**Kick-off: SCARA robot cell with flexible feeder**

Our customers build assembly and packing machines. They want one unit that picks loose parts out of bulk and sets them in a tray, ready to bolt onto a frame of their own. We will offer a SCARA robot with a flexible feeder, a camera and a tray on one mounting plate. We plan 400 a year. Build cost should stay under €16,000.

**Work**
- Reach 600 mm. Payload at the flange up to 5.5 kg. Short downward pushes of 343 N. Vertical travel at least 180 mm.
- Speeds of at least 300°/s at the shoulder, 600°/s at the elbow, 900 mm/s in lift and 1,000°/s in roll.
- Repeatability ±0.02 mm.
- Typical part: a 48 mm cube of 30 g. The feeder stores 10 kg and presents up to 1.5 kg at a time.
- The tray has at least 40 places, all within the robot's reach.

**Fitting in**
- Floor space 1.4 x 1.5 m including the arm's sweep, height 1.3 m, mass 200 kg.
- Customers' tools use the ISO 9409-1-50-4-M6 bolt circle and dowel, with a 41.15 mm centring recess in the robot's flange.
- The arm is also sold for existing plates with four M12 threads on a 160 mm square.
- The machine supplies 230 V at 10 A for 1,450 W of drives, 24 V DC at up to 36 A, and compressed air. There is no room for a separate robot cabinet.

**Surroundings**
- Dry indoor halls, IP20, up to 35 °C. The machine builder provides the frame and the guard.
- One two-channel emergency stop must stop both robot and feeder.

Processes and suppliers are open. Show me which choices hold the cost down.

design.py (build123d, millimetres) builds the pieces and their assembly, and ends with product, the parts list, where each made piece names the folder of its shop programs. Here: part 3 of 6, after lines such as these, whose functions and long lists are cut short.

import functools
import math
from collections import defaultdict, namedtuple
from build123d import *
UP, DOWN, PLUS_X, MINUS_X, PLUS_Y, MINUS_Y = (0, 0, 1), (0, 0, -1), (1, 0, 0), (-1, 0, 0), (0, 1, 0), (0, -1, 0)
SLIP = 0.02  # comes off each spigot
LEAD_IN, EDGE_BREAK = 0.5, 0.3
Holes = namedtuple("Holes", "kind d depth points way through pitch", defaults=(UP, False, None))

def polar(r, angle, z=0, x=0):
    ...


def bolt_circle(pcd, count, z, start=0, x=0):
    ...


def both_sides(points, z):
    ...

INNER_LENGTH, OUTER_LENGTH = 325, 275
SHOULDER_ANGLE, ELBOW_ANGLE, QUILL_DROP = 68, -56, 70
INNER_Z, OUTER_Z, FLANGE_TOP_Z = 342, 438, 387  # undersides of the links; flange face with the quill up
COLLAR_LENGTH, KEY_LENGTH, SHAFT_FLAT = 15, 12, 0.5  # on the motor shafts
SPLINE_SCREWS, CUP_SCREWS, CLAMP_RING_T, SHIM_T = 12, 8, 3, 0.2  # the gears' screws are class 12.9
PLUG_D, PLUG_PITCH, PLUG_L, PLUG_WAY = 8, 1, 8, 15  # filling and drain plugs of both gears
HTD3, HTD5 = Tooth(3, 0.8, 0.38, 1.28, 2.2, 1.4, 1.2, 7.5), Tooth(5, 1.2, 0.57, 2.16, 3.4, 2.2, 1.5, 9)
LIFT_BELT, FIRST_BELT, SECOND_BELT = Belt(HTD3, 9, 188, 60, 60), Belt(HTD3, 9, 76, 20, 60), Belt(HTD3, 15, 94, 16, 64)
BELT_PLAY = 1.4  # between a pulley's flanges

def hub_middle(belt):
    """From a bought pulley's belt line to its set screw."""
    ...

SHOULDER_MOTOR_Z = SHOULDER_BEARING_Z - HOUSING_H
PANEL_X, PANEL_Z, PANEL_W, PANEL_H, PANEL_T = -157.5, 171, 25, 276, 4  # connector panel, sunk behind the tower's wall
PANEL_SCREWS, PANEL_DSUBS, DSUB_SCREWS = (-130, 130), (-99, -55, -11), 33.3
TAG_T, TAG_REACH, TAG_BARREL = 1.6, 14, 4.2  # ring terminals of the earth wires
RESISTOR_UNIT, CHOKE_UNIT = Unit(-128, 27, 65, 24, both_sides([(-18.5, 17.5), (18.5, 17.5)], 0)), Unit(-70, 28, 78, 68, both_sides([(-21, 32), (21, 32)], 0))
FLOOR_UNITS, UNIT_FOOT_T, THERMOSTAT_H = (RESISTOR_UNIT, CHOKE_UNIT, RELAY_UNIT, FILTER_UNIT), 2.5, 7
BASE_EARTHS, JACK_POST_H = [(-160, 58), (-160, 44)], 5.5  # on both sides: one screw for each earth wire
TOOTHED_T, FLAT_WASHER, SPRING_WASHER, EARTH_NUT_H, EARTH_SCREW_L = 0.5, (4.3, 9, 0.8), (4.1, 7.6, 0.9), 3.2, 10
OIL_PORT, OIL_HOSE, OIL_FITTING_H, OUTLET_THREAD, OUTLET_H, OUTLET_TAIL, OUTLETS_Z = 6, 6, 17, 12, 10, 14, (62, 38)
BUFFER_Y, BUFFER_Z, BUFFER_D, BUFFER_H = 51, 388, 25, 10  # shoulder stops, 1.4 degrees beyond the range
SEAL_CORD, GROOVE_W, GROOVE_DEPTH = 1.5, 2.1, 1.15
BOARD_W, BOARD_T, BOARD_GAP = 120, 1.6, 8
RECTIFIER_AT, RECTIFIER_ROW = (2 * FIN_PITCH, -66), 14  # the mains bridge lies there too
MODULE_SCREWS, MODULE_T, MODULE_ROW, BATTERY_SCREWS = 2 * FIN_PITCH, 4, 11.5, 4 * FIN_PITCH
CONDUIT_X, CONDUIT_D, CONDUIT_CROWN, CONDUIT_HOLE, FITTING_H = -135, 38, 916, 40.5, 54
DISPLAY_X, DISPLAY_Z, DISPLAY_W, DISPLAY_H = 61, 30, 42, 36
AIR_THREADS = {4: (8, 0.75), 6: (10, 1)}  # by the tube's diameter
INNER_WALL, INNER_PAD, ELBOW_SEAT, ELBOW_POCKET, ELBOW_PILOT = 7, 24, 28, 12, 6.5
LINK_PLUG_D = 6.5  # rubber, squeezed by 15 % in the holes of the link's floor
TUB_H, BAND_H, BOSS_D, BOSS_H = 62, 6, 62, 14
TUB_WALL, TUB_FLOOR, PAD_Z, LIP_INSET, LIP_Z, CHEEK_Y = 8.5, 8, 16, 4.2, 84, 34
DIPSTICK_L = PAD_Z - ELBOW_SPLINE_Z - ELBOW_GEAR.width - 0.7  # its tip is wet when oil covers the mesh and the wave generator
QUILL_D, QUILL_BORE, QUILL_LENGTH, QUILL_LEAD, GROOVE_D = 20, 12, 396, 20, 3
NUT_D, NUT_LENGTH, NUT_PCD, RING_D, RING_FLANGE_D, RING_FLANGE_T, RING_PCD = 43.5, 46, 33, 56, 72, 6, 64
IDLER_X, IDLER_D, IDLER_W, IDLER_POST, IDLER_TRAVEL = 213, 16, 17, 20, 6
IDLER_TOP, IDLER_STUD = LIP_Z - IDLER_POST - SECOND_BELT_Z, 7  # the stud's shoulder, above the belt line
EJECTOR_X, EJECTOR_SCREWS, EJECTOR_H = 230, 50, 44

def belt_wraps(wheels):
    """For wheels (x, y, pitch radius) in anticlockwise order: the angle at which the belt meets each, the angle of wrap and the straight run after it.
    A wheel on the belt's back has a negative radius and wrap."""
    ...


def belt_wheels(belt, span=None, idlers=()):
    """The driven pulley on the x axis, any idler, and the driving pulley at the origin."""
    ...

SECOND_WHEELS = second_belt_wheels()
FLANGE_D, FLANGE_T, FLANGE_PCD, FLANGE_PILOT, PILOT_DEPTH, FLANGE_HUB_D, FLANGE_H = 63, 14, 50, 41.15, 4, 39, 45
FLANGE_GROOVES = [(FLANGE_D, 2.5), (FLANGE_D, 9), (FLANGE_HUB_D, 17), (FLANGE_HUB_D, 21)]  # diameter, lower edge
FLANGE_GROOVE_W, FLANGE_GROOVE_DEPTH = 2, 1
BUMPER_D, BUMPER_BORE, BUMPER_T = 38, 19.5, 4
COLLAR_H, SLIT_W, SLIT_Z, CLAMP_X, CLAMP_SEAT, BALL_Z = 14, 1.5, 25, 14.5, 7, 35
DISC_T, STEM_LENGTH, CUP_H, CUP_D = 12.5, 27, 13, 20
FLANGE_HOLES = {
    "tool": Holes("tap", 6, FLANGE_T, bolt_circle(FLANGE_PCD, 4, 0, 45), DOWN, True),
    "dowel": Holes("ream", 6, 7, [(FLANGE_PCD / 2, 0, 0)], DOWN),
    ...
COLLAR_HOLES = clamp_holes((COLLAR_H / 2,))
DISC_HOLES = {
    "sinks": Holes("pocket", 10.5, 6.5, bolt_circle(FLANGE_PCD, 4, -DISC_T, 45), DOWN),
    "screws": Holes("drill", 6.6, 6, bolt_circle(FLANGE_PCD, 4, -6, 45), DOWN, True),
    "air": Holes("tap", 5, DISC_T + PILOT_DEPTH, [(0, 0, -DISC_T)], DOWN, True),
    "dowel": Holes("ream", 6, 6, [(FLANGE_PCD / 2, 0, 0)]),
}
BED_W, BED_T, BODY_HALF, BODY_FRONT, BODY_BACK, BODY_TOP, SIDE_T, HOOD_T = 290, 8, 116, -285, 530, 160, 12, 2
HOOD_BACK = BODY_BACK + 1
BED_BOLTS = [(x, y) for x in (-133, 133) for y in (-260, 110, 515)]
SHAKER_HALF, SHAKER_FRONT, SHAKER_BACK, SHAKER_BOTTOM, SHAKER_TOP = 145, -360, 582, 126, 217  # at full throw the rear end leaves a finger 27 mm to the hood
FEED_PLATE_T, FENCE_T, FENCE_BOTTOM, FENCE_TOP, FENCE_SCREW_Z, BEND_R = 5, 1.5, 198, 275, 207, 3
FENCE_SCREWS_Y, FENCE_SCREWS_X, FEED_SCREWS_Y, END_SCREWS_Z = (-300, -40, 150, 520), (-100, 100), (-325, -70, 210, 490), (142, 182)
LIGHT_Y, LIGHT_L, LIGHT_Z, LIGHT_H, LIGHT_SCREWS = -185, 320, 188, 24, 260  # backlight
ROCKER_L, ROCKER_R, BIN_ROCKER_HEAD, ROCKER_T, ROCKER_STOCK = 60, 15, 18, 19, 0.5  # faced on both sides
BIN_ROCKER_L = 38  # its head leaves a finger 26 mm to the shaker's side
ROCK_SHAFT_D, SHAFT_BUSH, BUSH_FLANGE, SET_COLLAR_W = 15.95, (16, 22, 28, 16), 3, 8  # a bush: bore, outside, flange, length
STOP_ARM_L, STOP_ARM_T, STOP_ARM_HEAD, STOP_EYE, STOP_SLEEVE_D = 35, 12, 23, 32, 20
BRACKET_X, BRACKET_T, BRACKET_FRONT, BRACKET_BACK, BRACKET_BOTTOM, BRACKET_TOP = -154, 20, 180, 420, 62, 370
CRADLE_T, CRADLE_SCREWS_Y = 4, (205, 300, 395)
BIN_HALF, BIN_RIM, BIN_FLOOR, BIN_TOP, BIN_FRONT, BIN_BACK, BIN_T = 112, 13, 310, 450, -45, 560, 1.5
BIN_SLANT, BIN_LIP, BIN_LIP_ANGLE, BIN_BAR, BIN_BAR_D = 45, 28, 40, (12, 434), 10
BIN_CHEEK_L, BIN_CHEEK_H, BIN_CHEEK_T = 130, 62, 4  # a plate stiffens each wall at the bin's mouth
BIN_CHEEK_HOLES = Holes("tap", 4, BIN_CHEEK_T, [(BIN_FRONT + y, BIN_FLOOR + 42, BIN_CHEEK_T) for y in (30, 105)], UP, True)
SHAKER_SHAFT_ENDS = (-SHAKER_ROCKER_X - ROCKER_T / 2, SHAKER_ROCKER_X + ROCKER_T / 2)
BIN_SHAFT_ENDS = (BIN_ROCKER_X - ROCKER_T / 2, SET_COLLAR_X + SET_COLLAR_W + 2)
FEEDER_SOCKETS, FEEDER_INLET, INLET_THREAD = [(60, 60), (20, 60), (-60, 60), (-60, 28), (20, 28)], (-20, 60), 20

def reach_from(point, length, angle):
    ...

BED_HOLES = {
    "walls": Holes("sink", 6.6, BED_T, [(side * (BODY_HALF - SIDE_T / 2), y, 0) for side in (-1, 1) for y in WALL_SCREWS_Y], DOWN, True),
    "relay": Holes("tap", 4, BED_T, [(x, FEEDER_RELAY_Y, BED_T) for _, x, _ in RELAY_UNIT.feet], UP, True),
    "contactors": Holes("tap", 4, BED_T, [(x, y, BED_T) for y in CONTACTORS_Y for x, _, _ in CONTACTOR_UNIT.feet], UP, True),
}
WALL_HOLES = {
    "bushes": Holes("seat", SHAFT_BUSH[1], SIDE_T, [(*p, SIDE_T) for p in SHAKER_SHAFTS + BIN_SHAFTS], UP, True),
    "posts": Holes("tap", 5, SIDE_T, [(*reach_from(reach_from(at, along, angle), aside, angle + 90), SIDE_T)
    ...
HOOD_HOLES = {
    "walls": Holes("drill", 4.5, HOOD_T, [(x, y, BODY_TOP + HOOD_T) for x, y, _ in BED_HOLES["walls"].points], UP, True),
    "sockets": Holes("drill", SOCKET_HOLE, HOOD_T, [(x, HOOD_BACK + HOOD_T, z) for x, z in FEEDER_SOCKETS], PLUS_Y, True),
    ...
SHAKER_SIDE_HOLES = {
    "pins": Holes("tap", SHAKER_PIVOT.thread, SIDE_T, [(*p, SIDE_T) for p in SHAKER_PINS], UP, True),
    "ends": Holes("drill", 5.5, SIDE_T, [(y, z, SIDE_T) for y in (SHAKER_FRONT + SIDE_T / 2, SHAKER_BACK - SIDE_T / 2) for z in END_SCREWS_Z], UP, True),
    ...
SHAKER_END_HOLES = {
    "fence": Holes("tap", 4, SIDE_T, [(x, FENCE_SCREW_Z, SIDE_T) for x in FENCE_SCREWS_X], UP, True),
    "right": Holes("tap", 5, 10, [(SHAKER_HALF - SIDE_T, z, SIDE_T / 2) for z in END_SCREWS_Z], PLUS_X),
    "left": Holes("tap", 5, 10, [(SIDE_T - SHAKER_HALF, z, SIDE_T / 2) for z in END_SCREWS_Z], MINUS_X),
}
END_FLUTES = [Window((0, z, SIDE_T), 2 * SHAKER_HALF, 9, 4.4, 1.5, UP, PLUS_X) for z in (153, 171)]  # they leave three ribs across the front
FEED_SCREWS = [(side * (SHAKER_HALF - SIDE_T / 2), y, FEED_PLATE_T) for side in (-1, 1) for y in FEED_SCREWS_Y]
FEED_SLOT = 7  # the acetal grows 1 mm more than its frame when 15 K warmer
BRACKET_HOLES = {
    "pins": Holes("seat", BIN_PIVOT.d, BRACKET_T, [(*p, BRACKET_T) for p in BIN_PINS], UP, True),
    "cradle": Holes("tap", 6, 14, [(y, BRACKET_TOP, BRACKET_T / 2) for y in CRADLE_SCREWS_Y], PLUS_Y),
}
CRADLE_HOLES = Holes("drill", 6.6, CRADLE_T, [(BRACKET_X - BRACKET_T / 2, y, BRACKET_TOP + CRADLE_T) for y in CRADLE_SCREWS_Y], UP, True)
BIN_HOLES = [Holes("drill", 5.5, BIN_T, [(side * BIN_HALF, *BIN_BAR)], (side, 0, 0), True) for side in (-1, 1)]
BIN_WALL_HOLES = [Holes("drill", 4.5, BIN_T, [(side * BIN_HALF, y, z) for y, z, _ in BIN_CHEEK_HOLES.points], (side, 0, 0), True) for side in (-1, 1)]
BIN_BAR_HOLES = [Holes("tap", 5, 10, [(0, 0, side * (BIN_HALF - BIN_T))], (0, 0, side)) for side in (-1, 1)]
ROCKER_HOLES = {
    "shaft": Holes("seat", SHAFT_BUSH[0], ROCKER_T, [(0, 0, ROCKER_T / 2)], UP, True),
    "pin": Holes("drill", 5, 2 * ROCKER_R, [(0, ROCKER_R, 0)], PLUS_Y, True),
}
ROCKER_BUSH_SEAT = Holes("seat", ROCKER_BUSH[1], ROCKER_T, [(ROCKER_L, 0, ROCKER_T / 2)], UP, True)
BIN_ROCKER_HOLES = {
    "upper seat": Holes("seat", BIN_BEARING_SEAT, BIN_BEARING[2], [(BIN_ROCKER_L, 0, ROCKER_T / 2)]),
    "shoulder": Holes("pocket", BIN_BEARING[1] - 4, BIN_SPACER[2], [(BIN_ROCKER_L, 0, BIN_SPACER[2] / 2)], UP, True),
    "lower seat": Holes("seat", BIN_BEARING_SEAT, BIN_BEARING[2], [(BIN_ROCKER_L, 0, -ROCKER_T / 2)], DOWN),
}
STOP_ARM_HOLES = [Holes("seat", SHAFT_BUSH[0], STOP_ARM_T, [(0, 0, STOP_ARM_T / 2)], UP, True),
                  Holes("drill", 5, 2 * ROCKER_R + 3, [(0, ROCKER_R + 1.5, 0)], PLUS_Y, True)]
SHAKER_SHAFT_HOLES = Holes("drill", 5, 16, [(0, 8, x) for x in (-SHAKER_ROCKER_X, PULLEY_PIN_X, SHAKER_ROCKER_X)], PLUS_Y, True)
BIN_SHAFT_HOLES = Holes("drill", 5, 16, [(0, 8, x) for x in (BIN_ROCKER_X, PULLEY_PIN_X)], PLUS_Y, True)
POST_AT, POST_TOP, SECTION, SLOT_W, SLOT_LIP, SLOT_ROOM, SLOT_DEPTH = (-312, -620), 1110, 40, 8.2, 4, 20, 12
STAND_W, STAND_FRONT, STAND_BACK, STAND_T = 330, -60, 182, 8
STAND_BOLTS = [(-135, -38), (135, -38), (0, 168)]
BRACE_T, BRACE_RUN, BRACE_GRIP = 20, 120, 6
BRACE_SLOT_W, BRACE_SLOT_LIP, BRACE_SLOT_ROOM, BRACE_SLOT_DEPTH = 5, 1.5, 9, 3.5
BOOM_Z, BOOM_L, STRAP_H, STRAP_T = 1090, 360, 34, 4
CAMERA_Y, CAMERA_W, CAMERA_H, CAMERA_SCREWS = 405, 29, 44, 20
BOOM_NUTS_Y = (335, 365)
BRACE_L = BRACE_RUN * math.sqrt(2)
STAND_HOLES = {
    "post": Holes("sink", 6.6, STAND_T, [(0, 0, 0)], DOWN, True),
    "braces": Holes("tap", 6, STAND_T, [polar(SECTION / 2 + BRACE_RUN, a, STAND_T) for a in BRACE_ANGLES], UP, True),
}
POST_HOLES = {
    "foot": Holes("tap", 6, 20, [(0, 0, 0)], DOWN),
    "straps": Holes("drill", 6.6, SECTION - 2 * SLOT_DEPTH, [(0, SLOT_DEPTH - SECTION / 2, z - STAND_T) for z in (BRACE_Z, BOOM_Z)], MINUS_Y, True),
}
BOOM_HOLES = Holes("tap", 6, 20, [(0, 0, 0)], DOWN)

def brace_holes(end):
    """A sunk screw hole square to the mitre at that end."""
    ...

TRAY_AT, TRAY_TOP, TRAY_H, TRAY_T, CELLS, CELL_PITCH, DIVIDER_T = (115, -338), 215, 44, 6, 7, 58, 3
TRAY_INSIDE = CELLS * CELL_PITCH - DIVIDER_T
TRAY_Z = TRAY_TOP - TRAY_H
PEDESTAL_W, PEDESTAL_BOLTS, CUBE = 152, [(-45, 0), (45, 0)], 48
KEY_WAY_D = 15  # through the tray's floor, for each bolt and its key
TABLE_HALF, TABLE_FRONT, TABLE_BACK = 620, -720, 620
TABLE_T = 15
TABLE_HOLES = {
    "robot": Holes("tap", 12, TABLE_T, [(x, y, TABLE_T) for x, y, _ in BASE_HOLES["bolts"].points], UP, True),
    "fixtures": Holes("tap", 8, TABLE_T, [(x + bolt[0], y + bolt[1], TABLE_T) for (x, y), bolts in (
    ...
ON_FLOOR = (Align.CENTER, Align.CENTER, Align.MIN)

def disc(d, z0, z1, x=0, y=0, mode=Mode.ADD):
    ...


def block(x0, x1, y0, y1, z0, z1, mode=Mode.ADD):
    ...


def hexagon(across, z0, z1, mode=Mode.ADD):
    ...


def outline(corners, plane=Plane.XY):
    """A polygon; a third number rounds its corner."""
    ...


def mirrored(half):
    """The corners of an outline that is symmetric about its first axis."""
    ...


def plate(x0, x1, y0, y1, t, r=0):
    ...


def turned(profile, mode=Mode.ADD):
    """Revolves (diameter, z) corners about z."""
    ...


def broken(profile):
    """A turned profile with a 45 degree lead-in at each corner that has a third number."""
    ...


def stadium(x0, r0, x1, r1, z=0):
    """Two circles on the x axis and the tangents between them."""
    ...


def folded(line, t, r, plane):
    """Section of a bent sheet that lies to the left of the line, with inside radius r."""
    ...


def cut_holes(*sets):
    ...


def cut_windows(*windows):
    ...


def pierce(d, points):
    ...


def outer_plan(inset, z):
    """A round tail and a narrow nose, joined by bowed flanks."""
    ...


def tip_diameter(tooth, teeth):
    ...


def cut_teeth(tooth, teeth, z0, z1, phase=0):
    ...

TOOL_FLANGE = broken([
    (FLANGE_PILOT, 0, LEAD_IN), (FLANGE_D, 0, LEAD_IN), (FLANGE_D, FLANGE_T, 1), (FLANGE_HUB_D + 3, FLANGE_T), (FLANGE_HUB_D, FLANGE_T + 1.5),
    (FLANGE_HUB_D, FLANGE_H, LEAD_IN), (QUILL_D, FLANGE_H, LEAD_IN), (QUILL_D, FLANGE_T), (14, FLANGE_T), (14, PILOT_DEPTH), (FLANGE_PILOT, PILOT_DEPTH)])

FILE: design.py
STROKE_COLLAR = broken([(QUILL_D, 0, LEAD_IN), (FLANGE_HUB_D, 0, LEAD_IN), (FLANGE_HUB_D, COLLAR_H, LEAD_IN), (QUILL_D, COLLAR_H, LEAD_IN)])
TOOL_DISC = broken([
    (0, -DISC_T), (FLANGE_D, -DISC_T, LEAD_IN), (FLANGE_D, 0, LEAD_IN), (FLANGE_PILOT - 2 * SLIP, 0),
    (FLANGE_PILOT - 2 * SLIP, PILOT_DEPTH - 0.5, LEAD_IN), (0, PILOT_DEPTH - 0.5)])


def make_tool_flange():
    with BuildPart() as flange:
        turned(TOOL_FLANGE)
        for d, z in FLANGE_GROOVES:
            root = d - 2 * FLANGE_GROOVE_DEPTH
            turned([(root, z), (d, z), (d, z + FLANGE_GROOVE_W), (root, z + FLANGE_GROOVE_W)], Mode.SUBTRACT)
        block(0, FLANGE_D, -FLANGE_D, FLANGE_D, SLIT_Z - SLIT_W / 2, SLIT_Z + SLIT_W / 2, Mode.SUBTRACT)  # frees the two jaws
        block(0, FLANGE_D, -SLIT_W / 2, SLIT_W / 2, SLIT_Z, FLANGE_H, Mode.SUBTRACT)
        cut_holes(*FLANGE_HOLES.values())
    return flange.part


def make_stroke_collar():
    with BuildPart() as collar:
        turned(STROKE_COLLAR)
        block(0, FLANGE_D, -SLIT_W / 2, SLIT_W / 2, 0, COLLAR_H, Mode.SUBTRACT)
        cut_holes(*COLLAR_HOLES.values())
    return collar.part


def make_bumper():
    with BuildPart() as bumper:
        disc(BUMPER_D, 0, BUMPER_T)
        Hole(BUMPER_BORE / 2)
    return bumper.part


def make_tool_disc():
    with BuildPart() as tool:
        turned(TOOL_DISC)
        cut_holes(*DISC_HOLES.values())
    return tool.part


# ======== Feeder
def make_feeder_bed():
    with BuildPart() as bed:
        plate(-BED_W / 2, BED_W / 2, BODY_FRONT - 5, BODY_BACK + 5, BED_T, 8)
        pierce(9, BED_BOLTS)
        cut_holes(*BED_HOLES.values())
    return bed.part


def make_feeder_wall():
    with BuildPart() as wall:
        plate(BODY_FRONT, BODY_BACK, BED_T, BODY_TOP, SIDE_T, BEND_R + 1)
        cut_holes(*WALL_HOLES.values())
    return wall.part


HOOD_LINE = [(BODY_FRONT, BED_T + 1), (BODY_FRONT, BODY_TOP), (HOOD_BACK, BODY_TOP), (HOOD_BACK, BED_T + 1)]


def make_feeder_hood():
    with BuildPart() as hood:
        extrude(folded(HOOD_LINE, HOOD_T, BEND_R, Plane.YZ), BODY_HALF, both=True)
        cut_holes(*HOOD_HOLES.values())
    return hood.part


def make_shaker_shaft():
    with BuildPart() as shaft:
        disc(ROCK_SHAFT_D, *SHAKER_SHAFT_ENDS)
        cut_holes(SHAKER_SHAFT_HOLES)
    return shaft.part


def make_bin_shaft():
    with BuildPart() as shaft:
        disc(ROCK_SHAFT_D, *BIN_SHAFT_ENDS)
        cut_holes(BIN_SHAFT_HOLES)
    return shaft.part


def rocker_arm(length, head, holes):
    with BuildPart() as rocker:
        extrude(stadium(0, ROCKER_R, length, head, -ROCKER_T / 2), ROCKER_T)
        cut_holes(*holes, *ROCKER_HOLES.values())
    return rocker.part


def make_rocker():
    return rocker_arm(ROCKER_L, ROCKER_R, [ROCKER_BUSH_SEAT])


def make_bin_rocker():
    return rocker_arm(BIN_ROCKER_L, BIN_ROCKER_HEAD, BIN_ROCKER_HOLES.values())


def make_stop_arm():
    with BuildPart() as arm:
        extrude(stadium(0, ROCKER_R, STOP_ARM_L, STOP_ARM_HEAD, -STOP_ARM_T / 2), STOP_ARM_T)
        pierce(STOP_EYE, [(STOP_ARM_L, 0)])
        cut_holes(*STOP_ARM_HOLES)
    return arm.part


def make_shaker_side():
    with BuildPart() as side:
        plate(SHAKER_FRONT, SHAKER_BACK, SHAKER_BOTTOM, SHAKER_TOP, SIDE_T, 2)
        cut_holes(*SHAKER_SIDE_HOLES.values())
    return side.part


def make_shaker_end():
    with BuildPart() as end:
        plate(SIDE_T - SHAKER_HALF, SHAKER_HALF - SIDE_T, SHAKER_BOTTOM + 8, SHAKER_TOP, SIDE_T)
        cut_windows(*END_FLUTES)
        cut_holes(*SHAKER_END_HOLES.values())
    return end.part


def make_feed_plate():
    with BuildPart() as feed:
        plate(0.3 - SHAKER_HALF, SHAKER_HALF - 0.3, SHAKER_FRONT + 0.3, SHAKER_BACK, FEED_PLATE_T, BEND_R + 1)
        with BuildSketch():
            with Locations(*[p[:2] for p in FEED_SCREWS]):
                SlotOverall(FEED_SLOT, 4.5, rotation=90)
        extrude(amount=FEED_PLATE_T, mode=Mode.SUBTRACT)
    return feed.part


def make_fence_side():
    with BuildPart() as fence:
        plate(SHAKER_FRONT, SHAKER_BACK, FENCE_BOTTOM, FENCE_TOP, FENCE_T, 2)
        pierce(4.5, [(y, FENCE_SCREW_Z) for y in FENCE_SCREWS_Y])
    return fence.part


def make_fence_front():
    with BuildPart() as fence:
        plate(-SHAKER_HALF - FENCE_T, SHAKER_HALF + FENCE_T, FENCE_BOTTOM, FENCE_TOP, FENCE_T, 2)
        pierce(4.5, [(x, FENCE_SCREW_Z) for x in FENCE_SCREWS_X])
    return fence.part


def make_bin_bracket():
    with BuildPart() as bracket:
        plate(BRACKET_FRONT, BRACKET_BACK, BRACKET_BOTTOM, BRACKET_TOP, BRACKET_T, 4)
        cut_holes(*BRACKET_HOLES.values())
    return bracket.part


CRADLE_TOP, BIN_EAVES = BRACKET_TOP + CRADLE_T, BIN_TOP - BIN_T
CRADLE_LINE = [(BIN_HALF - 20, BIN_FLOOR), (-BIN_HALF, BIN_FLOOR), (-BIN_HALF, CRADLE_TOP), (BRACKET_X - BRACKET_T - 2, CRADLE_TOP)]
BIN_LINE = [(-BIN_HALF - BIN_RIM, BIN_EAVES), (-BIN_HALF, BIN_EAVES), (-BIN_HALF, BIN_FLOOR), (BIN_HALF, BIN_FLOOR), (BIN_HALF, BIN_EAVES), (BIN_HALF + BIN_RIM, BIN_EAVES)]
BIN_SLANT_LINE = [(BIN_FRONT, BIN_FLOOR + 30), (BIN_FRONT + BIN_SLANT, BIN_TOP - 10)]
BIN_BRINK, BIN_LIP_HALF = (BIN_FRONT - 8, BIN_FLOOR), BIN_HALF - 7
BIN_LIP_LINE = [reach_from(BIN_BRINK, -BIN_LIP, BIN_LIP_ANGLE), BIN_BRINK, (BIN_FRONT, BIN_FLOOR)]


def make_bin_cradle():
    with BuildPart() as cradle:
        extrude(folded(CRADLE_LINE, CRADLE_T, CRADLE_T, Plane.XZ.offset(-BRACKET_BACK)), BRACKET_BACK - BRACKET_FRONT)
        cut_holes(CRADLE_HOLES)
    return cradle.part

def make_bin():
    slant = [*BIN_SLANT_LINE, (BIN_FRONT + BIN_SLANT, BIN_TOP), (BIN_FRONT, BIN_TOP)]
    with BuildPart() as trough:
        extrude(folded(BIN_LINE, BIN_T, BEND_R, Plane.XZ.offset(-BIN_BACK)), BIN_BACK - BIN_FRONT)
        extrude(outline(slant, Plane.YZ), 2 * BIN_HALF, both=True, mode=Mode.SUBTRACT)
        extrude(folded(BIN_LIP_LINE, BIN_T, BEND_R, Plane.YZ), BIN_LIP_HALF, both=True)
        cut_holes(*BIN_HOLES, *BIN_WALL_HOLES)
    return trough.part


def make_bin_back():
    half = BIN_HALF - BIN_T
    with BuildPart() as back:
        extrude(outline([(-half, BIN_FLOOR + BIN_T, BEND_R), (half, BIN_FLOOR + BIN_T, BEND_R), (half, BIN_TOP), (-half, BIN_TOP)]), BIN_T)
    return back.part


def make_bin_cheek():
    with BuildPart() as cheek:
        plate(BIN_FRONT, BIN_FRONT + BIN_CHEEK_L, BIN_FLOOR, BIN_FLOOR + BIN_CHEEK_H, BIN_CHEEK_T, 8)
        cut_holes(BIN_CHEEK_HOLES)
    return cheek.part


def make_bin_bar():
    with BuildPart() as bar:
        disc(BIN_BAR_D, BIN_T - BIN_HALF, BIN_HALF - BIN_T)
        cut_holes(*BIN_BAR_HOLES)
    return bar.part


# ======== Table, camera post and tray
def make_table_plate():
    with BuildPart() as table:
        plate(-TABLE_HALF, TABLE_HALF, TABLE_FRONT, TABLE_BACK, TABLE_T, 15)
        cut_holes(*TABLE_HOLES.values())
    return table.part


def slotted_section():
    face = SECTION / 2
    slot = outline(mirrored([(face + 1, SLOT_W / 2), (face - SLOT_LIP, SLOT_W / 2), (face - SLOT_LIP, SLOT_ROOM / 2, 0.8),
                             (face - SLOT_LIP - 3, SLOT_ROOM / 2, 0.8), (face - SLOT_DEPTH, 5, 0.8)]))
    with BuildSketch() as section:
        RectangleRounded(SECTION, SECTION, 3)
        Circle(2.5, mode=Mode.SUBTRACT)  # core size of M6
        with GridLocations(29, 29, 2, 2):
            Circle(2.5, mode=Mode.SUBTRACT)
        with PolarLocations(0, 4):
            add(slot, mode=Mode.SUBTRACT)
    return section.sketch


def make_post():
    with BuildPart() as post:
        extrude(slotted_section(), POST_TOP - STAND_T)
        cut_holes(*POST_HOLES.values())
    return post.part


def make_boom():
    with BuildPart() as boom:
        extrude(slotted_section(), BOOM_L)
        cut_holes(BOOM_HOLES)
    return boom.part


def make_post_stand():
    half = [(STAND_W / 2, STAND_FRONT, 8), (STAND_W / 2, 20, 8), (25, 20, 8), (25, STAND_BACK, 8)]
    with BuildPart() as stand:
        extrude(outline(half + [(-x, y, r) for x, y, r in reversed(half)]), STAND_T)
        pierce(9, STAND_BOLTS)
        cut_holes(*STAND_HOLES.values())
    return stand.part


def brace_section():
    """A 20 x 20 section with a slot in each flank."""
    face = BRACE_T / 2
    slot = outline(mirrored([(face + 1, BRACE_SLOT_W / 2), (face - BRACE_SLOT_LIP, BRACE_SLOT_W / 2), (face - BRACE_SLOT_LIP, BRACE_SLOT_ROOM / 2, 0.5),
                             (face - BRACE_SLOT_DEPTH, BRACE_SLOT_ROOM / 2, 0.5)]))
    with BuildSketch() as section:
        RectangleRounded(BRACE_T, BRACE_T, 1.5)
        with PolarLocations(0, 2):
            add(slot, mode=Mode.SUBTRACT)
    return section.sketch


def make_brace():
    half, t = BRACE_L / 2, BRACE_T / 2 + 1
    with BuildPart() as brace:
        extrude(Plane.YZ * brace_section(), BRACE_L, both=True)
        extrude(outline([(t - half, -t), (half - t, -t), (half + t, t), (-half - t, t)], Plane.XZ), t, both=True, mode=Mode.INTERSECT)
        cut_holes(*brace_holes(1), *brace_holes(-1))
    return brace.part


def make_post_strap():
    with BuildPart() as strap:
        plate(-SECTION / 2, SECTION / 2, -STRAP_H / 2, STRAP_H / 2, STRAP_T, 2)
        Hole(3.3)
    return strap.part


def make_camera_bracket():
    with BuildPart() as bracket:
        plate(BOOM_NUTS_Y[0] - 14, CAMERA_Y + CAMERA_W / 2, -SECTION / 2, SECTION / 2, STRAP_T, 3)
        pierce(6.6, [(y, 0) for y in BOOM_NUTS_Y])
        pierce(3.4, [(CAMERA_Y, end * CAMERA_SCREWS / 2) for end in (-1, 1)])
    return bracket.part


def make_tray_floor():
    with BuildPart() as floor:
        Box(TRAY_INSIDE, TRAY_INSIDE, TRAY_T, align=ON_FLOOR)
        pierce(KEY_WAY_D, PEDESTAL_BOLTS)
    return floor.part


def make_tray_wall():
    with BuildPart() as wall:
        plate(-TRAY_INSIDE / 2, TRAY_INSIDE / 2 + TRAY_T, 0, TRAY_H, TRAY_T)
    return wall.part


DIVIDERS = [(k - CELLS / 2) * CELL_PITCH for k in range(1, CELLS)]


def make_tray_divider():
    """Halved into the dividers that cross it."""
    half = (TRAY_H - TRAY_T) / 2
    with BuildPart() as divider:
        Box(TRAY_INSIDE - 0.4, 2 * half, DIVIDER_T)
        with Locations(*[(x, half - 0.2) for x in DIVIDERS]):
            Box(DIVIDER_T + 0.3, 2 * half, DIVIDER_T, mode=Mode.SUBTRACT)
    return divider.part


def make_pedestal_side():
    with BuildPart() as side:
        plate(TRAY_T - PEDESTAL_W / 2, PEDESTAL_W / 2, 0, TRAY_Z, TRAY_T)
    return side.part


def make_pedestal_floor():
    with BuildPart() as floor:
        Box(PEDESTAL_W - 2 * TRAY_T, PEDESTAL_W - 2 * TRAY_T, TRAY_T, align=ON_FLOOR)
        pierce(9, PEDESTAL_BOLTS)
    return floor.part


# ======== Bought parts
@functools.cache
def make_screw(standard):
    """ISO 4762, 7380, 10642 or 4026, by its name."""
    norm, size = standard.split(" M")
    d, length = map(int, size.split("x"))
    head = {3: 5.5, 4: 7, 5: 8.5, 6: 10, 8: 13, 12: 18}[d]
    top = {"ISO4762": [(d, 0), (head, 0), (head, 0.9 * d), (head - 0.2 * d, d)],
           "ISO7380": [(d, 0), (1.9 * d, 0), (1.9 * d, 0.1 * d), (1.5 * d, 0.38 * d), (0.85 * d, 0.55 * d)],
           "ISO10642": [(d, -0.6 * d), (2.2 * d, 0)],
           "ISO4026": [(d, 0)]}[norm]
    height = top[-1][1]
    with BuildPart() as screw:
        turned([(0, -length), (0.76 * d, -length), (d, 0.12 * d - length), *top, (0, height)])
        hexagon({"ISO4762": 0.8, "ISO4026": 0.5}.get(norm, 0.62) * d, height - 0.45 * d, height, Mode.SUBTRACT)
    return screw.part


@functools.cache
def make_ring(bore, outside, height):
    """A washer, lip seal or plain ring."""
    with BuildPart() as ring:
        disc(outside, 0, height)
        Hole(bore / 2)
    return ring.part


def make_nut(d, across, height):
    with BuildPart() as nut:
        hexagon(across, 0, height)
        Hole(d / 2)
    return nut.part


def make_dowel(d, length):
    with BuildPart() as pin:
        turned(broken([(0, 0), (d, 0, d / 10), (d, length, d / 10), (0, length)]))
    return pin.part


def make_standoff(d, across, length, stud):
    with BuildPart() as standoff:
        hexagon(across, 0, length)
        disc(d, -stud, 0)
        disc(d, length - 2 * d, length, mode=Mode.SUBTRACT)
    return standoff.part


def make_o_ring(bore):
    with BuildPart() as ring:
        Torus((bore + SEAL_CORD) / 2, SEAL_CORD / 2)
    return ring.part


def make_ball():
    with BuildPart() as ball:
        Sphere(GROOVE_D / 2)
    return ball.part


def motor_shell(motor, z0, z1):
    """The square housing, fluted at the corners for the screws."""
    with BuildSketch(Plane.XY.offset(z0)) as section:
        RectangleRounded(motor.frame, motor.frame, motor.frame / 8)
        with PolarLocations(motor.pcd / 2 + motor.frame / 4, 4, 45):
            SlotCenterToCenter(motor.frame / 2, 2.3 * motor.screw, mode=Mode.SUBTRACT)
    extrude(section.sketch, z1 - z0)


PLUG_RISE = 8  # of the keyed sockets on the motors


def motor_socket(motor, z):
    block(-7, 7, -motor.frame / 2 - PLUG_RISE, 6 - motor.frame / 2, z - 6, z + 6)


def make_motor_case(motor):
    """Origin on the flange's face; the shaft points along +z."""
    with BuildPart() as case:
        plate(-motor.frame / 2, motor.frame / 2, -motor.frame / 2, motor.frame / 2, -motor.flange, motor.frame / 12)
        motor_shell(motor, -motor.body, -motor.flange)
        motor_socket(motor, 14 - motor.body)
        disc(motor.pilot - SLIP, 0, 3)
        disc(0.55 * motor.frame + 1, 8 - motor.body, -10, mode=Mode.SUBTRACT)  # bore of the stator
        Hole((motor.collar or motor.shaft) / 2 + 0.03)
        pierce(motor.screw + 0.5, bolt_circle(motor.pcd, 4, 0, 45))
    return case.part


def end_thread(motor):
    return 5 if motor.shaft > 12 else 4


def make_motor_rotor(motor):
    with BuildPart() as rotor:
        disc(0.55 * motor.frame, 8.1 - motor.body, -10.1)
        disc(motor.collar or motor.shaft, 1 - motor.body - motor.brake - motor.encoder / 2, COLLAR_LENGTH)
        disc(motor.shaft, 0, motor.reach)
        if motor.key:
            with Locations(key_place(motor)):
                add(make_key(motor), mode=Mode.SUBTRACT)
            disc(end_thread(motor), motor.reach - 12, motor.reach, mode=Mode.SUBTRACT)
        else:
            block(motor.shaft / 2 - SHAFT_FLAT, motor.shaft, -motor.shaft, motor.shaft, 4, motor.reach, Mode.SUBTRACT)
    return rotor.part


def make_encoder(motor):
    back = -motor.body - motor.brake
    with BuildPart() as encoder:
        turned(broken([(0, back - motor.encoder), (0.9 * motor.frame, back - motor.encoder, 3), (0.9 * motor.frame, back), (0, back)]))
        motor_socket(motor, back - motor.encoder / 2)
        disc((motor.collar or motor.shaft) + 1, back - motor.encoder / 2, back, mode=Mode.SUBTRACT)
    return encoder.part


def make_brake(motor):
    with BuildPart() as brake:
        motor_shell(motor, -motor.body - motor.brake, -motor.body)
        motor_socket(motor, -motor.body - motor.brake / 2)
        Hole(motor.shaft / 2 + 0.05)
    return brake.part


def key_place(motor):
    return Pos(0, motor.shaft / 2 - 0.1 * motor.key, COLLAR_LENGTH + 1.5)


def keyway(bore, key, z0, z1):
    block(-key / 2, key / 2, 0, bore / 2 + 0.4 * key + 0.3, z0, z1, Mode.SUBTRACT)  # DIN 6885


def make_key(motor):
    with BuildPart() as key:
        Box(motor.key, motor.key, KEY_LENGTH, align=ON_FLOOR)
    return key.part


def make_circular_spline(gear):
    """Origin of all three gear parts: this ring's face toward the motor. Their fine teeth are drawn smooth"""
    with BuildPart() as ring:
        turned(broken([(gear.teeth_d + 0.1, 0), (gear.od - SLIP, 0, 1), (gear.od - SLIP, gear.width, 1), (gear.teeth_d + 0.1, gear.width)]))
        pierce(gear.screw + 0.5, bolt_circle(gear.pcd, SPLINE_SCREWS, 0))
    return ring.part


def make_flexspline(gear):
    outside, inside, end = gear.teeth_d - 0.5, gear.teeth_d - 3.2, gear.width + gear.cup
    with BuildPart() as cup:
        turned([(inside, 0), (outside, 0), (outside, gear.width), (outside - 1, gear.width + 1), (outside - 1, end - 4), (outside - 8, end - 0.5),
                (gear.boss, end - 0.5), (gear.boss, end), (gear.bore + 1, end), (gear.bore, end - 0.5), (gear.bore, end - gear.boss_t),
                (gear.boss, end - gear.boss_t), (gear.boss, end - 1.4), (inside - 6, end - 1.4), (inside, end - 4.4)])
        pierce(gear.screw + 0.5, bolt_circle(gear.boss_pcd, CUP_SCREWS, 0))
    return cup.part


def make_wave_generator(gear, motor):
    ball, track = 0.07 * gear.teeth_d, 0.82 * gear.teeth_d
    with BuildPart() as plug:
        disc(gear.teeth_d - 3.4, 0.3, gear.width)
        turned([(track - 0.8 * ball, 0), (track + 0.8 * ball, 0), (track + 0.8 * ball, gear.width / 2), (track - 0.8 * ball, gear.width / 2)], Mode.SUBTRACT)
        with Locations(*bolt_circle(track, 23, gear.width / 2)):
            Cylinder(ball / 2, ball)  # balls of the thin bearing
        disc(gear.hub, -gear.hub_rise, gear.width)
        Hole(motor.shaft / 2)
        keyway(motor.shaft, motor.key, -gear.hub_rise, gear.width)
    return plug.part


def raceway(track, roller, z, side):
    """Corners of a ring's track, upward; the rolling elements are drawn as one ridge on the inner ring (side -1)"""
    reach = 0.7 * roller
    if side > 0:
        return [(track + 0.1, z - reach), (track + 0.1 + 2 * reach, z), (track + 0.1, z + reach)]
    return [(track - 0.4, z - reach), (track, z - reach), (track + 2 * reach, z), (track, z + reach), (track - 0.4, z + reach)]


def make_outer_ring(bearing):
    with BuildPart() as ring:
        turned(broken([(bearing.od - SLIP, 0, 1), (bearing.track + 0.1, 0), *raceway(bearing.track, bearing.roller, bearing.width / 2, 1),
                       (bearing.track + 0.1, bearing.width), (bearing.od - SLIP, bearing.width, 1)]))
        with Locations(*bolt_circle(bearing.outer_pcd, bearing.count, bearing.width, 180 / bearing.count)):
            CounterBoreHole(bearing.screw / 2 + 0.25, bearing.screw * 0.95, bearing.sink)
    return ring.part


def make_inner_ring(bearing, clearance=0):
    with BuildPart() as ring:
        turned(broken([(bearing.bore, 0, 1), (bearing.track - 0.4, 0), *raceway(bearing.track, bearing.roller, bearing.width / 2, -1),
                       (bearing.track - 0.4, bearing.width), (bearing.bore, bearing.width, 1)]))
        pierce(bearing.screw + clearance, bolt_circle(bearing.inner_pcd, bearing.count, 0))
    return ring.part


def make_ball_bearing_ring(sizes, shoulder, side):
    """The outer (side 1) or inner ring of a deep groove bearing; shoulder is the inner ring's outside."""
    bore, outside, width = sizes
    seat, land, play = (outside, shoulder + 0.6, 0.08) if side > 0 else (bore, shoulder, 0)
    track = [(land, 2), (shoulder + play, 2.3), (shoulder - 1.4 + play, width / 2), (shoulder + play, width - 2.3), (land, width - 2)]
    with BuildPart() as ring:
        turned(broken([(seat, 0, 0.3), (land, 0), *track, (land, width), (seat, width, 0.3)]))
    return ring.part


SPLINE_GROOVES = bolt_circle(QUILL_D + 0.6, 3, 0, 60)
SPLINE_RING_Z, SCREW_RING_Z, RING_H = 13, 4, 25  # on their nuts


def make_quill():
    """Hollow ball screw and spline shaft; the screw's helical groove is left out"""
    with BuildPart() as quill:
        turned(broken([(QUILL_BORE, 0), (QUILL_D, 0, LEAD_IN), (QUILL_D, QUILL_LENGTH, LEAD_IN), (QUILL_BORE, QUILL_LENGTH, LEAD_IN)]))
        pierce(GROOVE_D, SPLINE_GROOVES)
    return quill.part


def make_quill_nut(ring_z, splined):
    body = NUT_D - SLIP
    with BuildPart() as nut:
        turned(broken([(QUILL_D + 0.08, 0), (body, 0, LEAD_IN), *raceway(body + 0.4, 4, ring_z + 6, -1), *raceway(body + 0.4, 4, ring_z + RING_H - 6, -1),
                       (body, NUT_LENGTH, LEAD_IN), (QUILL_D + 0.08, NUT_LENGTH)]))
        for x, y, _ in SPLINE_GROOVES if splined else ():
            disc(GROOVE_D - 0.08, 2, NUT_LENGTH - 2, x, y)  # a row of balls
        for x, y, z in bolt_circle(NUT_PCD, 6, NUT_LENGTH - 9 if splined else 0):
            disc(4, z, z + 9, x, y, Mode.SUBTRACT)
    return nut.part


def make_nut_ring(ring_z, flange_z):
    """Flanged outer ring of a nut's double angular-contact bearing."""
    top = ring_z + RING_H
    with BuildPart() as ring:
        turned([(RING_D - SLIP, ring_z), (NUT_D + 0.5, ring_z), *raceway(NUT_D + 0.4, 4, ring_z + 6, 1), *raceway(NUT_D + 0.4, 4, top - 6, 1),
                (NUT_D + 0.5, top), (RING_D - SLIP, top)])
        turned([(RING_D - 1, flange_z), (RING_FLANGE_D, flange_z), (RING_FLANGE_D, flange_z + RING_FLANGE_T), (RING_D - 1, flange_z + RING_FLANGE_T)])
        pierce(4.5, bolt_circle(RING_PCD, 6, 0))
    return ring.part


def make_pulley(belt, teeth, bore, hub, pin=0, key=0, phase=0):
    """Flanged, with its belt line at z = 0 and its hub above, which takes a cross pin or a set screw."""
    tips, half = tip_diameter(belt.tooth, teeth), (belt.width + BELT_PLAY) / 2
    rim, end = tips + 4, half + belt.tooth.flange
    with BuildPart() as pulley:
        turned([(bore, -end), (rim, -end), (rim, -half), (tips, -half), (tips, half), (rim, half), (rim, end), (hub, end),
                (hub, end + belt.tooth.hub), (bore, end + belt.tooth.hub)])
        cut_teeth(belt.tooth, teeth, -half, half, phase)
        if key:
            keyway(bore, key, -end, end + belt.tooth.hub)
        if pin:
            cut_holes(Holes("drill", pin, hub, [(0, hub / 2, hub_middle(belt))], PLUS_Y, True))
        else:
            cut_holes(Holes("tap", 4, hub / 2, [(hub / 2, 0, hub_middle(belt))], PLUS_X, True))
    return pulley.part


def make_belt(belt, wheels=None):
    """Round its driving pulley at the origin and its driven pulley on the x axis."""
    tooth, wheels = belt.tooth, wheels or belt_wheels(belt)
    legs = [(Vector(x, y), r, *wrap) for (x, y, r), wrap in zip(wheels, belt_wraps(wheels))]

    def on_wheel(centre, r, angle):
        return centre + Vector(polar(r, math.degrees(angle)))

    def point(s, out):
        """s along the pitch line from the driven pulley's far end, and out from it."""
        s = (s + legs[0][1] * (-legs[0][2] % math.tau)) % (belt.teeth * tooth.pitch)
        for centre, r, meets, wrap, run in legs:
            if s < r * wrap:
                return on_wheel(centre, r + out, meets + s / r)
            if s < r * wrap + run + 1e-3:
                return on_wheel(on_wheel(centre, r + out, meets + wrap), s - r * wrap, meets + wrap + math.pi / 2)
            s -= r * wrap + run

    flanks = [(-tooth.root / 2, 0), (-0.3 * tooth.tip, 0.9 * tooth.depth), (0.3 * tooth.tip, 0.9 * tooth.depth), (tooth.root / 2, 0)]
    inside = [point((k + 0.5) * tooth.pitch + s, -tooth.land - depth) for k in range(belt.teeth) for s, depth in flanks]
    arcs = [[on_wheel(centre, r + tooth.back, meets + wrap * share) for share in (0, 0.5, 1)] for centre, r, meets, wrap, _ in legs]
    with BuildPart() as loop:
        with BuildSketch():
            with BuildLine():
                for arc, following in zip(arcs, arcs[1:] + arcs[:1]):
                    ThreePointArc(*arc)
                    Line(arc[-1], following[0])
            make_face()
        extrude(amount=belt.width / 2, both=True)
        extrude(outline([(p.X, p.Y) for p in inside], Plane.XY.offset(-belt.width)), 2 * belt.width, mode=Mode.SUBTRACT, clean=False)
    return loop.part


def pinion_phase():
    """Degrees by which the roller, on one run only, draws the second belt round its driving pulley."""
    (_, _, large), _, (_, _, small) = SECOND_WHEELS
    meets, wrap, run = belt_wraps(SECOND_WHEELS)[-1]
    on_small = (meets + wrap - math.pi) % math.tau
    return math.degrees((SECOND_BELT.teeth * HTD3.pitch / 2 - small * on_small - run - large * (math.pi - on_small)) / -small)


def make_idler_stud():
    """The fixed part of the belt roller; origin on the belt line."""
    half = IDLER_W / 2
    with BuildPart() as axle:
        turned([(0, -half), (9, -half), *raceway(9.4, 2, 3 - half, -1), *raceway(9.4, 2, half - 3, -1), (9, IDLER_TOP),
                (5, IDLER_TOP), (5, IDLER_TOP + IDLER_STUD), (0, IDLER_TOP + IDLER_STUD)])
        hexagon(4, -half, 3 - half, Mode.SUBTRACT)
    return axle.part


def make_idler_roller():
    half = IDLER_W / 2
    with BuildPart() as roller:
        turned(broken([(IDLER_D, -half, 0.3), (9.5, -half), *raceway(9.4, 2, 3 - half, 1), *raceway(9.4, 2, half - 3, 1), (9.5, half), (IDLER_D, half, 0.3)]))
    return roller.part


def make_drain_plug():
    """Its taper is left out"""
    with BuildPart() as plug:
        turned(broken([(0, -PLUG_L), (PLUG_D, -PLUG_L, 0.8), (PLUG_D, 0), (0, 0)]))
        hexagon(4, -4, 0, Mode.SUBTRACT)
    return plug.part


def make_filler_plug():
    with BuildPart() as plug:
        turned(broken([(0, -PLUG_L), (PLUG_D, -PLUG_L, 0.8), (PLUG_D, 0), (12, 0), (12, 7, 0.8), (0, 7)]))
        hexagon(4, 3, 7, Mode.SUBTRACT)
    return plug.part


def make_dipstick_plug():
    with BuildPart() as plug:
        add(make_filler_plug())
        disc(3, -DIPSTICK_L, 0)
    return plug.part


def make_oil_fitting():
    with BuildPart() as fitting:
        disc(OIL_PORT, -6, 0)
        hexagon(11, 0, 7)
        disc(10.5, 7, OIL_FITTING_H)
        Hole(1.75)
    return fitting.part


def make_oil_outlet():
    """The hose is pushed into its tail; its head takes a screw plug."""
    with BuildPart() as outlet:
        disc(OUTLET_THREAD, -OUTLET_TAIL, 0)
        hexagon(14, 0, OUTLET_H)
        Hole(OIL_HOSE / 2 + 0.05)
        disc(PLUG_D, OUTLET_H - PLUG_L - 1, OUTLET_H, mode=Mode.SUBTRACT)
    return outlet.part


def make_link_plug():
    with BuildPart() as plug:
        turned(broken([(0, -INNER_WALL), (LINK_PLUG_D, -INNER_WALL, 1), (LINK_PLUG_D, 0), (9, 0), (9, 0.8), (0, 0.8)]))
    return plug.part


def make_earth_screw():
    """Origin under its two captive washers."""
    washers = FLAT_WASHER[2] + SPRING_WASHER[2]
    with BuildPart() as screw:
        disc(FLAT_WASHER[1], 0, FLAT_WASHER[2])
        disc(SPRING_WASHER[1], FLAT_WASHER[2], washers)
        with Locations((0, 0, washers)):
            add(make_screw(f"ISO4762 M4x{EARTH_SCREW_L}"))
    return screw.part


def make_jack_post():
    with BuildPart() as post:
        hexagon(4.75, 0, JACK_POST_H)
        disc(3, -PANEL_T - 1, 0)
        disc(2.845, 1, JACK_POST_H, mode=Mode.SUBTRACT)  # 4-40 UNC
    return post.part


def make_seam_strip():
    with BuildPart() as strip:
        extrude(outer_plan(LIP_INSET - 4, 0), BAND_H)
        extrude(outer_plan(LIP_INSET, 0), BAND_H, mode=Mode.SUBTRACT)
    return strip.part


def make_lifting_eye():
    with BuildPart() as eye:
        turned([(0, -17), (10, -17), (10, 0), (25, 0), (25, 3), (14, 8), (0, 8)])
        with Locations(Location((0, 0, 23.5), (90, 0, 0))):
            Torus(17.5, 5)
    return eye.part


def make_buffer():
    with BuildPart() as buffer:
        turned(broken([(0, -8), (6, -8), (6, 0), (BUFFER_D, 0), (BUFFER_D, BUFFER_H, 2), (0, BUFFER_H)]))
    return buffer.part


FITTING_THREAD, FITTING_BORE, INSERT_T = 15, 33, 12


def make_conduit_fitting():
    with BuildPart() as fitting:
        turned([(FITTING_BORE, -FITTING_THREAD), (40, -FITTING_THREAD), (40, 0), (54, 0), (54, 4), (49, 6), (49, 34), (47, 35), (47, 38), (49, 39),
                (49, FITTING_H - 2), (46, FITTING_H), (CONDUIT_D + 1, FITTING_H), (CONDUIT_D + 1, 20), (FITTING_BORE, 20)])
    return fitting.part


AIR_TAIL, SOCKET_TAIL = 14, 16  # behind their seats


def make_air_fitting(tube):
    thread = AIR_THREADS[tube][0]
    with BuildPart() as fitting:
        disc(thread, -AIR_TAIL, 8)
        hexagon(thread + 2, 0, 4)
        disc(thread - 2, 8, 9)
        disc(thread + 0.5, 9, 10)
        Hole(tube / 2 + 0.05)
    return fitting.part


def make_panel_device(front):
    """A socket, lamp or button on an M16 x 1 barrel; front is what stands before the panel."""
    with BuildPart() as device:
        turned([(0, -SOCKET_TAIL), (16, -SOCKET_TAIL), (16, 0), (20, 0), (20, 2), *front])
    return device.part


def make_feeder_inlet():
    with BuildPart() as inlet:
        turned([(0, -SOCKET_TAIL), (INLET_THREAD, -SOCKET_TAIL), (INLET_THREAD, 0), (27, 0), (27, 3), (23, 3), (23, 18), (19, 18), (19, 5), (0, 5)])
    return inlet.part


SOCKET_FRONT = [(16, 2), (16, 9), (13, 9), (13, 3), (0, 3)]
LAMP_FRONT = [(15, 2), (15, 10), (12, 14), (6, 16), (0, 16)]
BUTTON_FRONT = [(18, 4), (13, 4), (13, 7), (0, 7)]


def make_d_socket():
    shell = [(-4.2, -12.6, 2), (4.2, -11.2, 2), (4.2, 11.2, 2), (-4.2, 12.6, 2)]
    with BuildPart() as socket:
        plate(-6.25, 6.25, -19.55, 19.55, 1, 1)
        extrude(outline(shell, Plane.XY.offset(-8)), 15)
        pierce(3.1, [(0, end * DSUB_SCREWS / 2) for end in (-1, 1)])
    return socket.part


def make_display():
    with BuildPart() as display:
        plate(-DISPLAY_W / 2, DISPLAY_W / 2, -DISPLAY_H / 2, DISPLAY_H / 2, 4, 3)
        plate(3.2 - DISPLAY_W / 2, DISPLAY_W / 2 - 3.2, 3.2 - DISPLAY_H / 2, DISPLAY_H / 2 - 3.2, -14, 3.5)
        block(-14, 14, -10, 10, 3.5, 4, Mode.SUBTRACT)
    return display.part


def make_power_module():
    with BuildPart() as module:
        block(-20, 20, -12, 12, 0, MODULE_T)
        for y in (-MODULE_ROW, MODULE_ROW):
            block(-13, 13, y - 0.5, y + 0.5, 0, BOARD_GAP)  # a row of leads
        pierce(3.3, [(side * MODULE_SCREWS / 2, 0) for side in (-1, 1)])
    return module.part


def make_battery():
    with BuildPart() as battery:
        plate(-39, 39, -10, 10, 2, 3)
        block(-28, 28, -10, 10, 0, 12)
        with Locations(Location((0, 0, 11), (0, 90, 0))):
            Cylinder(7.25, 50.5)
        pierce(3.3, [(side * BATTERY_SCREWS / 2, 0) for side in (-1, 1)])
    return battery.part


def make_rectifier():
    with BuildPart() as bridge:
        block(-15, 15, -9, 11, 0, MODULE_T)
        block(-13, 13, 11, RECTIFIER_ROW, MODULE_T - 1, MODULE_T)
        block(-13, 13, RECTIFIER_ROW - 0.5, RECTIFIER_ROW + 0.5, MODULE_T - 1, BOARD_GAP)  # a row of leads
        Hole(1.65)
    return bridge.part


def unit_case(unit):
    """The body of an electric unit, on a foot that reaches round its screws."""
    x, y, _ = max(unit.feet)
    plate(-x - 5, x + 5, -y - 5, y + 5, UNIT_FOOT_T, 2)
    plate(-unit.width / 2, unit.width / 2, -unit.length / 2, unit.length / 2, unit.height, 1)
    pierce(4.4, unit.feet)


def make_plain_unit(unit):
    with BuildPart() as case:
        unit_case(unit)
    return case.part


def make_braking_resistor():
    with BuildPart() as resistor:
        unit_case(RESISTOR_UNIT)
        disc(16, RESISTOR_UNIT.height, RESISTOR_UNIT.height + THERMOSTAT_H)
    return resistor.part


def make_line_choke():
    with BuildPart() as choke:
        unit_case(CHOKE_UNIT)
        extrude(outline(mirrored([(26, 25, 10), (-26, 25, 10)]), Plane.XY.offset(16)), 38)  # winding
    return choke.part


def make_earth_tag():
    """The wire leaves along x."""
    with BuildPart() as tag:
        disc(8, 0, TAG_T)
        block(0, TAG_REACH - 6, -1.8, 1.8, 0, TAG_T)
        with Locations(Location((TAG_REACH - 3.5, 0, TAG_BARREL / 2 + 0.05), (0, 90, 0))):
            Cylinder(TAG_BARREL / 2, 7)
        Hole(2.15)
    return tag.part


def make_harness_insert():
    """Grips each line where it leaves the conduit. Each hole is slit to the rim or to the next one out, so that lines go in with their plugs on."""
    places = [Vector(place) for _, place in HARNESS.values()]
    with BuildPart() as insert:
        turned(broken([(0, -INSERT_T / 2), (FITTING_BORE + 0.6, -INSERT_T / 2, 1), (FITTING_BORE + 0.6, INSERT_T / 2, 1), (0, INSERT_T / 2)]))
        for d, place in HARNESS.values():
            pierce(d + 0.1, [place])  # closes as the insert is pressed in
        for place in places:
            end = min((p for p in places if p.length > place.length + 1), key=lambda p: (p - place).length, default=place * 2)
            with Locations(Plane(place, end - place, UP)):
                Box((end - place).length, 0.2, INSERT_T, align=(Align.MIN, Align.CENTER, Align.CENTER), mode=Mode.SUBTRACT)
    return insert.part


def make_gland():
    with BuildPart() as gland:
        turned([(0, -8), (12, -8), (12, 5.5), (16.7, 5.5), (16.7, 16), (12, 22), (0, 22)])
        hexagon(15, 0, 3.5)
        Hole(2.6)
    return gland.part


def make_slot_clip():
    """Origin on the section's face, with the slot along z; two barbed legs reach behind the lips."""
    leg = SLOT_W / 2 - 0.1
    half = [(0.8, leg + 1.5), (0, leg + 1.5), (0, leg), (-SLOT_LIP, leg), (-SLOT_LIP, leg + 0.4), (-SLOT_LIP - 1.5, leg - 0.3),
            (-SLOT_LIP - 1.5, leg - 0.7), (0, leg - 0.7)]
    with BuildPart() as clip:
        extrude(outline(mirrored(half)), 10, both=True)
    return clip.part


def make_ejector():
    with BuildPart() as ejector:
        plate(-8, 8, -30, 30, 4, 2)
        block(-8, 8, -19, 19, 0, EJECTOR_H - 6)
        disc(9, 0, EJECTOR_H)
        pierce(4.5, both_sides([(0, EJECTOR_SCREWS / 2)], 0))
    return ejector.part


def make_hose_nipple():
    with BuildPart() as nipple:
        disc(5, -4, 0)
        hexagon(8, 0, 4)
        disc(8, 4, 14)
        Hole(1.25)
    return nipple.part


def make_cup_stem():
    with BuildPart() as stem:
        turned([(0, 7), (5, 7), (5, 0), (15, 0), (15, -3), (5.5, -3), (5.5, 4 - STEM_LENGTH), (12.5, 4 - STEM_LENGTH), (12.5, -STEM_LENGTH),
                (6, -STEM_LENGTH), (6, -STEM_LENGTH - 6), (0, -STEM_LENGTH - 6)])
        hexagon(7, 4 - STEM_LENGTH, 15 - STEM_LENGTH)
        Hole(1)
    return stem.part


def make_suction_cup():
    with BuildPart() as cup:
        turned([(5.8, 0), (11.5, 0), (11.5, -6), (CUP_D, -9), (14, -11), (CUP_D - 2, -CUP_H), (CUP_D - 4.5, -CUP_H), (11, -11), (15, -9), (5.8, -7)])
    return cup.part


def make_flanged_bush(sizes):
    bore, outside, flange, length = sizes[0], sizes[1] + 0.04, sizes[2], sizes[3] - BUSH_FLANGE  # s7, pressed into H7
    with BuildPart() as bush:
        turned([(bore, -length), (outside, -length), (outside, 0), (flange, 0), (flange, BUSH_FLANGE), (bore, BUSH_FLANGE)])
    return bush.part


def make_set_collar():
    with BuildPart() as collar:
        add(make_ring(16, 28, SET_COLLAR_W))
        cut_holes(Holes("tap", 4, 14, [(14, 0, SET_COLLAR_W / 2)], PLUS_X, True))
    return collar.part


def make_pivot_screw(pivot, play=0.05):
    """Origin where its shoulder seats."""
    shoulder, top = pivot.d - play, pivot.length + pivot.head_h
    with BuildPart() as screw:
        turned(broken([(0, -pivot.reach), (pivot.thread, -pivot.reach, 0.8), (pivot.thread, 0), (shoulder, 0), (shoulder, pivot.length),
                       (pivot.head, pivot.length), (pivot.head, top, 0.6), (0, top)]))
        hexagon(pivot.socket, top - pivot.thread / 2, top, Mode.SUBTRACT)
    return screw.part


LIGHT_TAPS = [Holes("tap", 5, 10, [(side * (SHAKER_HALF - SIDE_T), end * LIGHT_SCREWS / 2, 0) for end in (-1, 1)], (side, 0, 0), True) for side in (-1, 1)]
CAMERA_TAPS = Holes("tap", 3, 5, [(-CAMERA_W / 2, 0, CAMERA_H / 2 + end * CAMERA_SCREWS / 2) for end in (-1, 1)], MINUS_X, True)


def make_backlight():
    with BuildPart() as light:
        Box(2 * (SHAKER_HALF - SIDE_T), LIGHT_L, LIGHT_H)
        cut_holes(*LIGHT_TAPS)
    return light.part


def make_grommet():
    with BuildPart() as grommet:
        turned([(8, 2), (16, 2), (16, 0), (12, 0), (12, -HOOD_T), (14, -HOOD_T), (11, -HOOD_T - 3), (8, -HOOD_T - 3)])
    return grommet.part


def make_slot_nut():
    """Origin under the slot's lips."""
    with BuildPart() as nut:
        extrude(outline([(-6.5, 0), (6.5, 0), (6.5, -3), (4, -6), (-4, -6), (-6.5, -3)], Plane.YZ), 10, both=True)
        Hole(3)
    return nut.part


def make_camera():
    with BuildPart() as camera:
        plate(-CAMERA_W / 2, CAMERA_W / 2, -CAMERA_W / 2, CAMERA_W / 2, CAMERA_H, 2)
        disc(25.4, 0, 6, mode=Mode.SUBTRACT)  # C-mount, 1 in x 32
        cut_holes(CAMERA_TAPS)
    return camera.part


def make_lens():
    with BuildPart() as lens:
        turned([(0, 4), (25.4, 4), (25.4, 0), (28, 0), (28, -6), (31, -6), (31, -13), (28, -13), (28, -17), (32, -17), (32, -28), (29, -28),
                (29, -34), (25, -34), (22, -30), (0, -31)])
    return lens.part


def make_cube():
    with BuildPart() as cube:
        Box(CUBE, CUBE, CUBE, align=ON_FLOOR)
        chamfer(cube.edges(), 1)
    return cube.part


# ======== Where things stand
FLIP = Rot(180, 0, 0)
TABLE = Pos(0, 0, TABLE_T)
BASE = TABLE * Rot(0, 0, -90)
INNER = BASE * Pos(0, 0, INNER_Z) * Rot(0, 0, SHOULDER_ANGLE)
OUTER = INNER * Pos(INNER_LENGTH, 0, OUTER_Z - INNER_Z) * Rot(0, 0, ELBOW_ANGLE)
QUILL_AXIS = OUTER * Pos(OUTER_LENGTH, 0, 0)
FLANGE = QUILL_AXIS * Pos(0, 0, FLANGE_TOP_Z - QUILL_DROP - OUTER_Z)
SHOULDER_DRIVE = BASE * Pos(0, 0, SHOULDER_MOTOR_Z)
SHOULDER_CASE = SHOULDER_DRIVE * Rot(0, 0, -90)
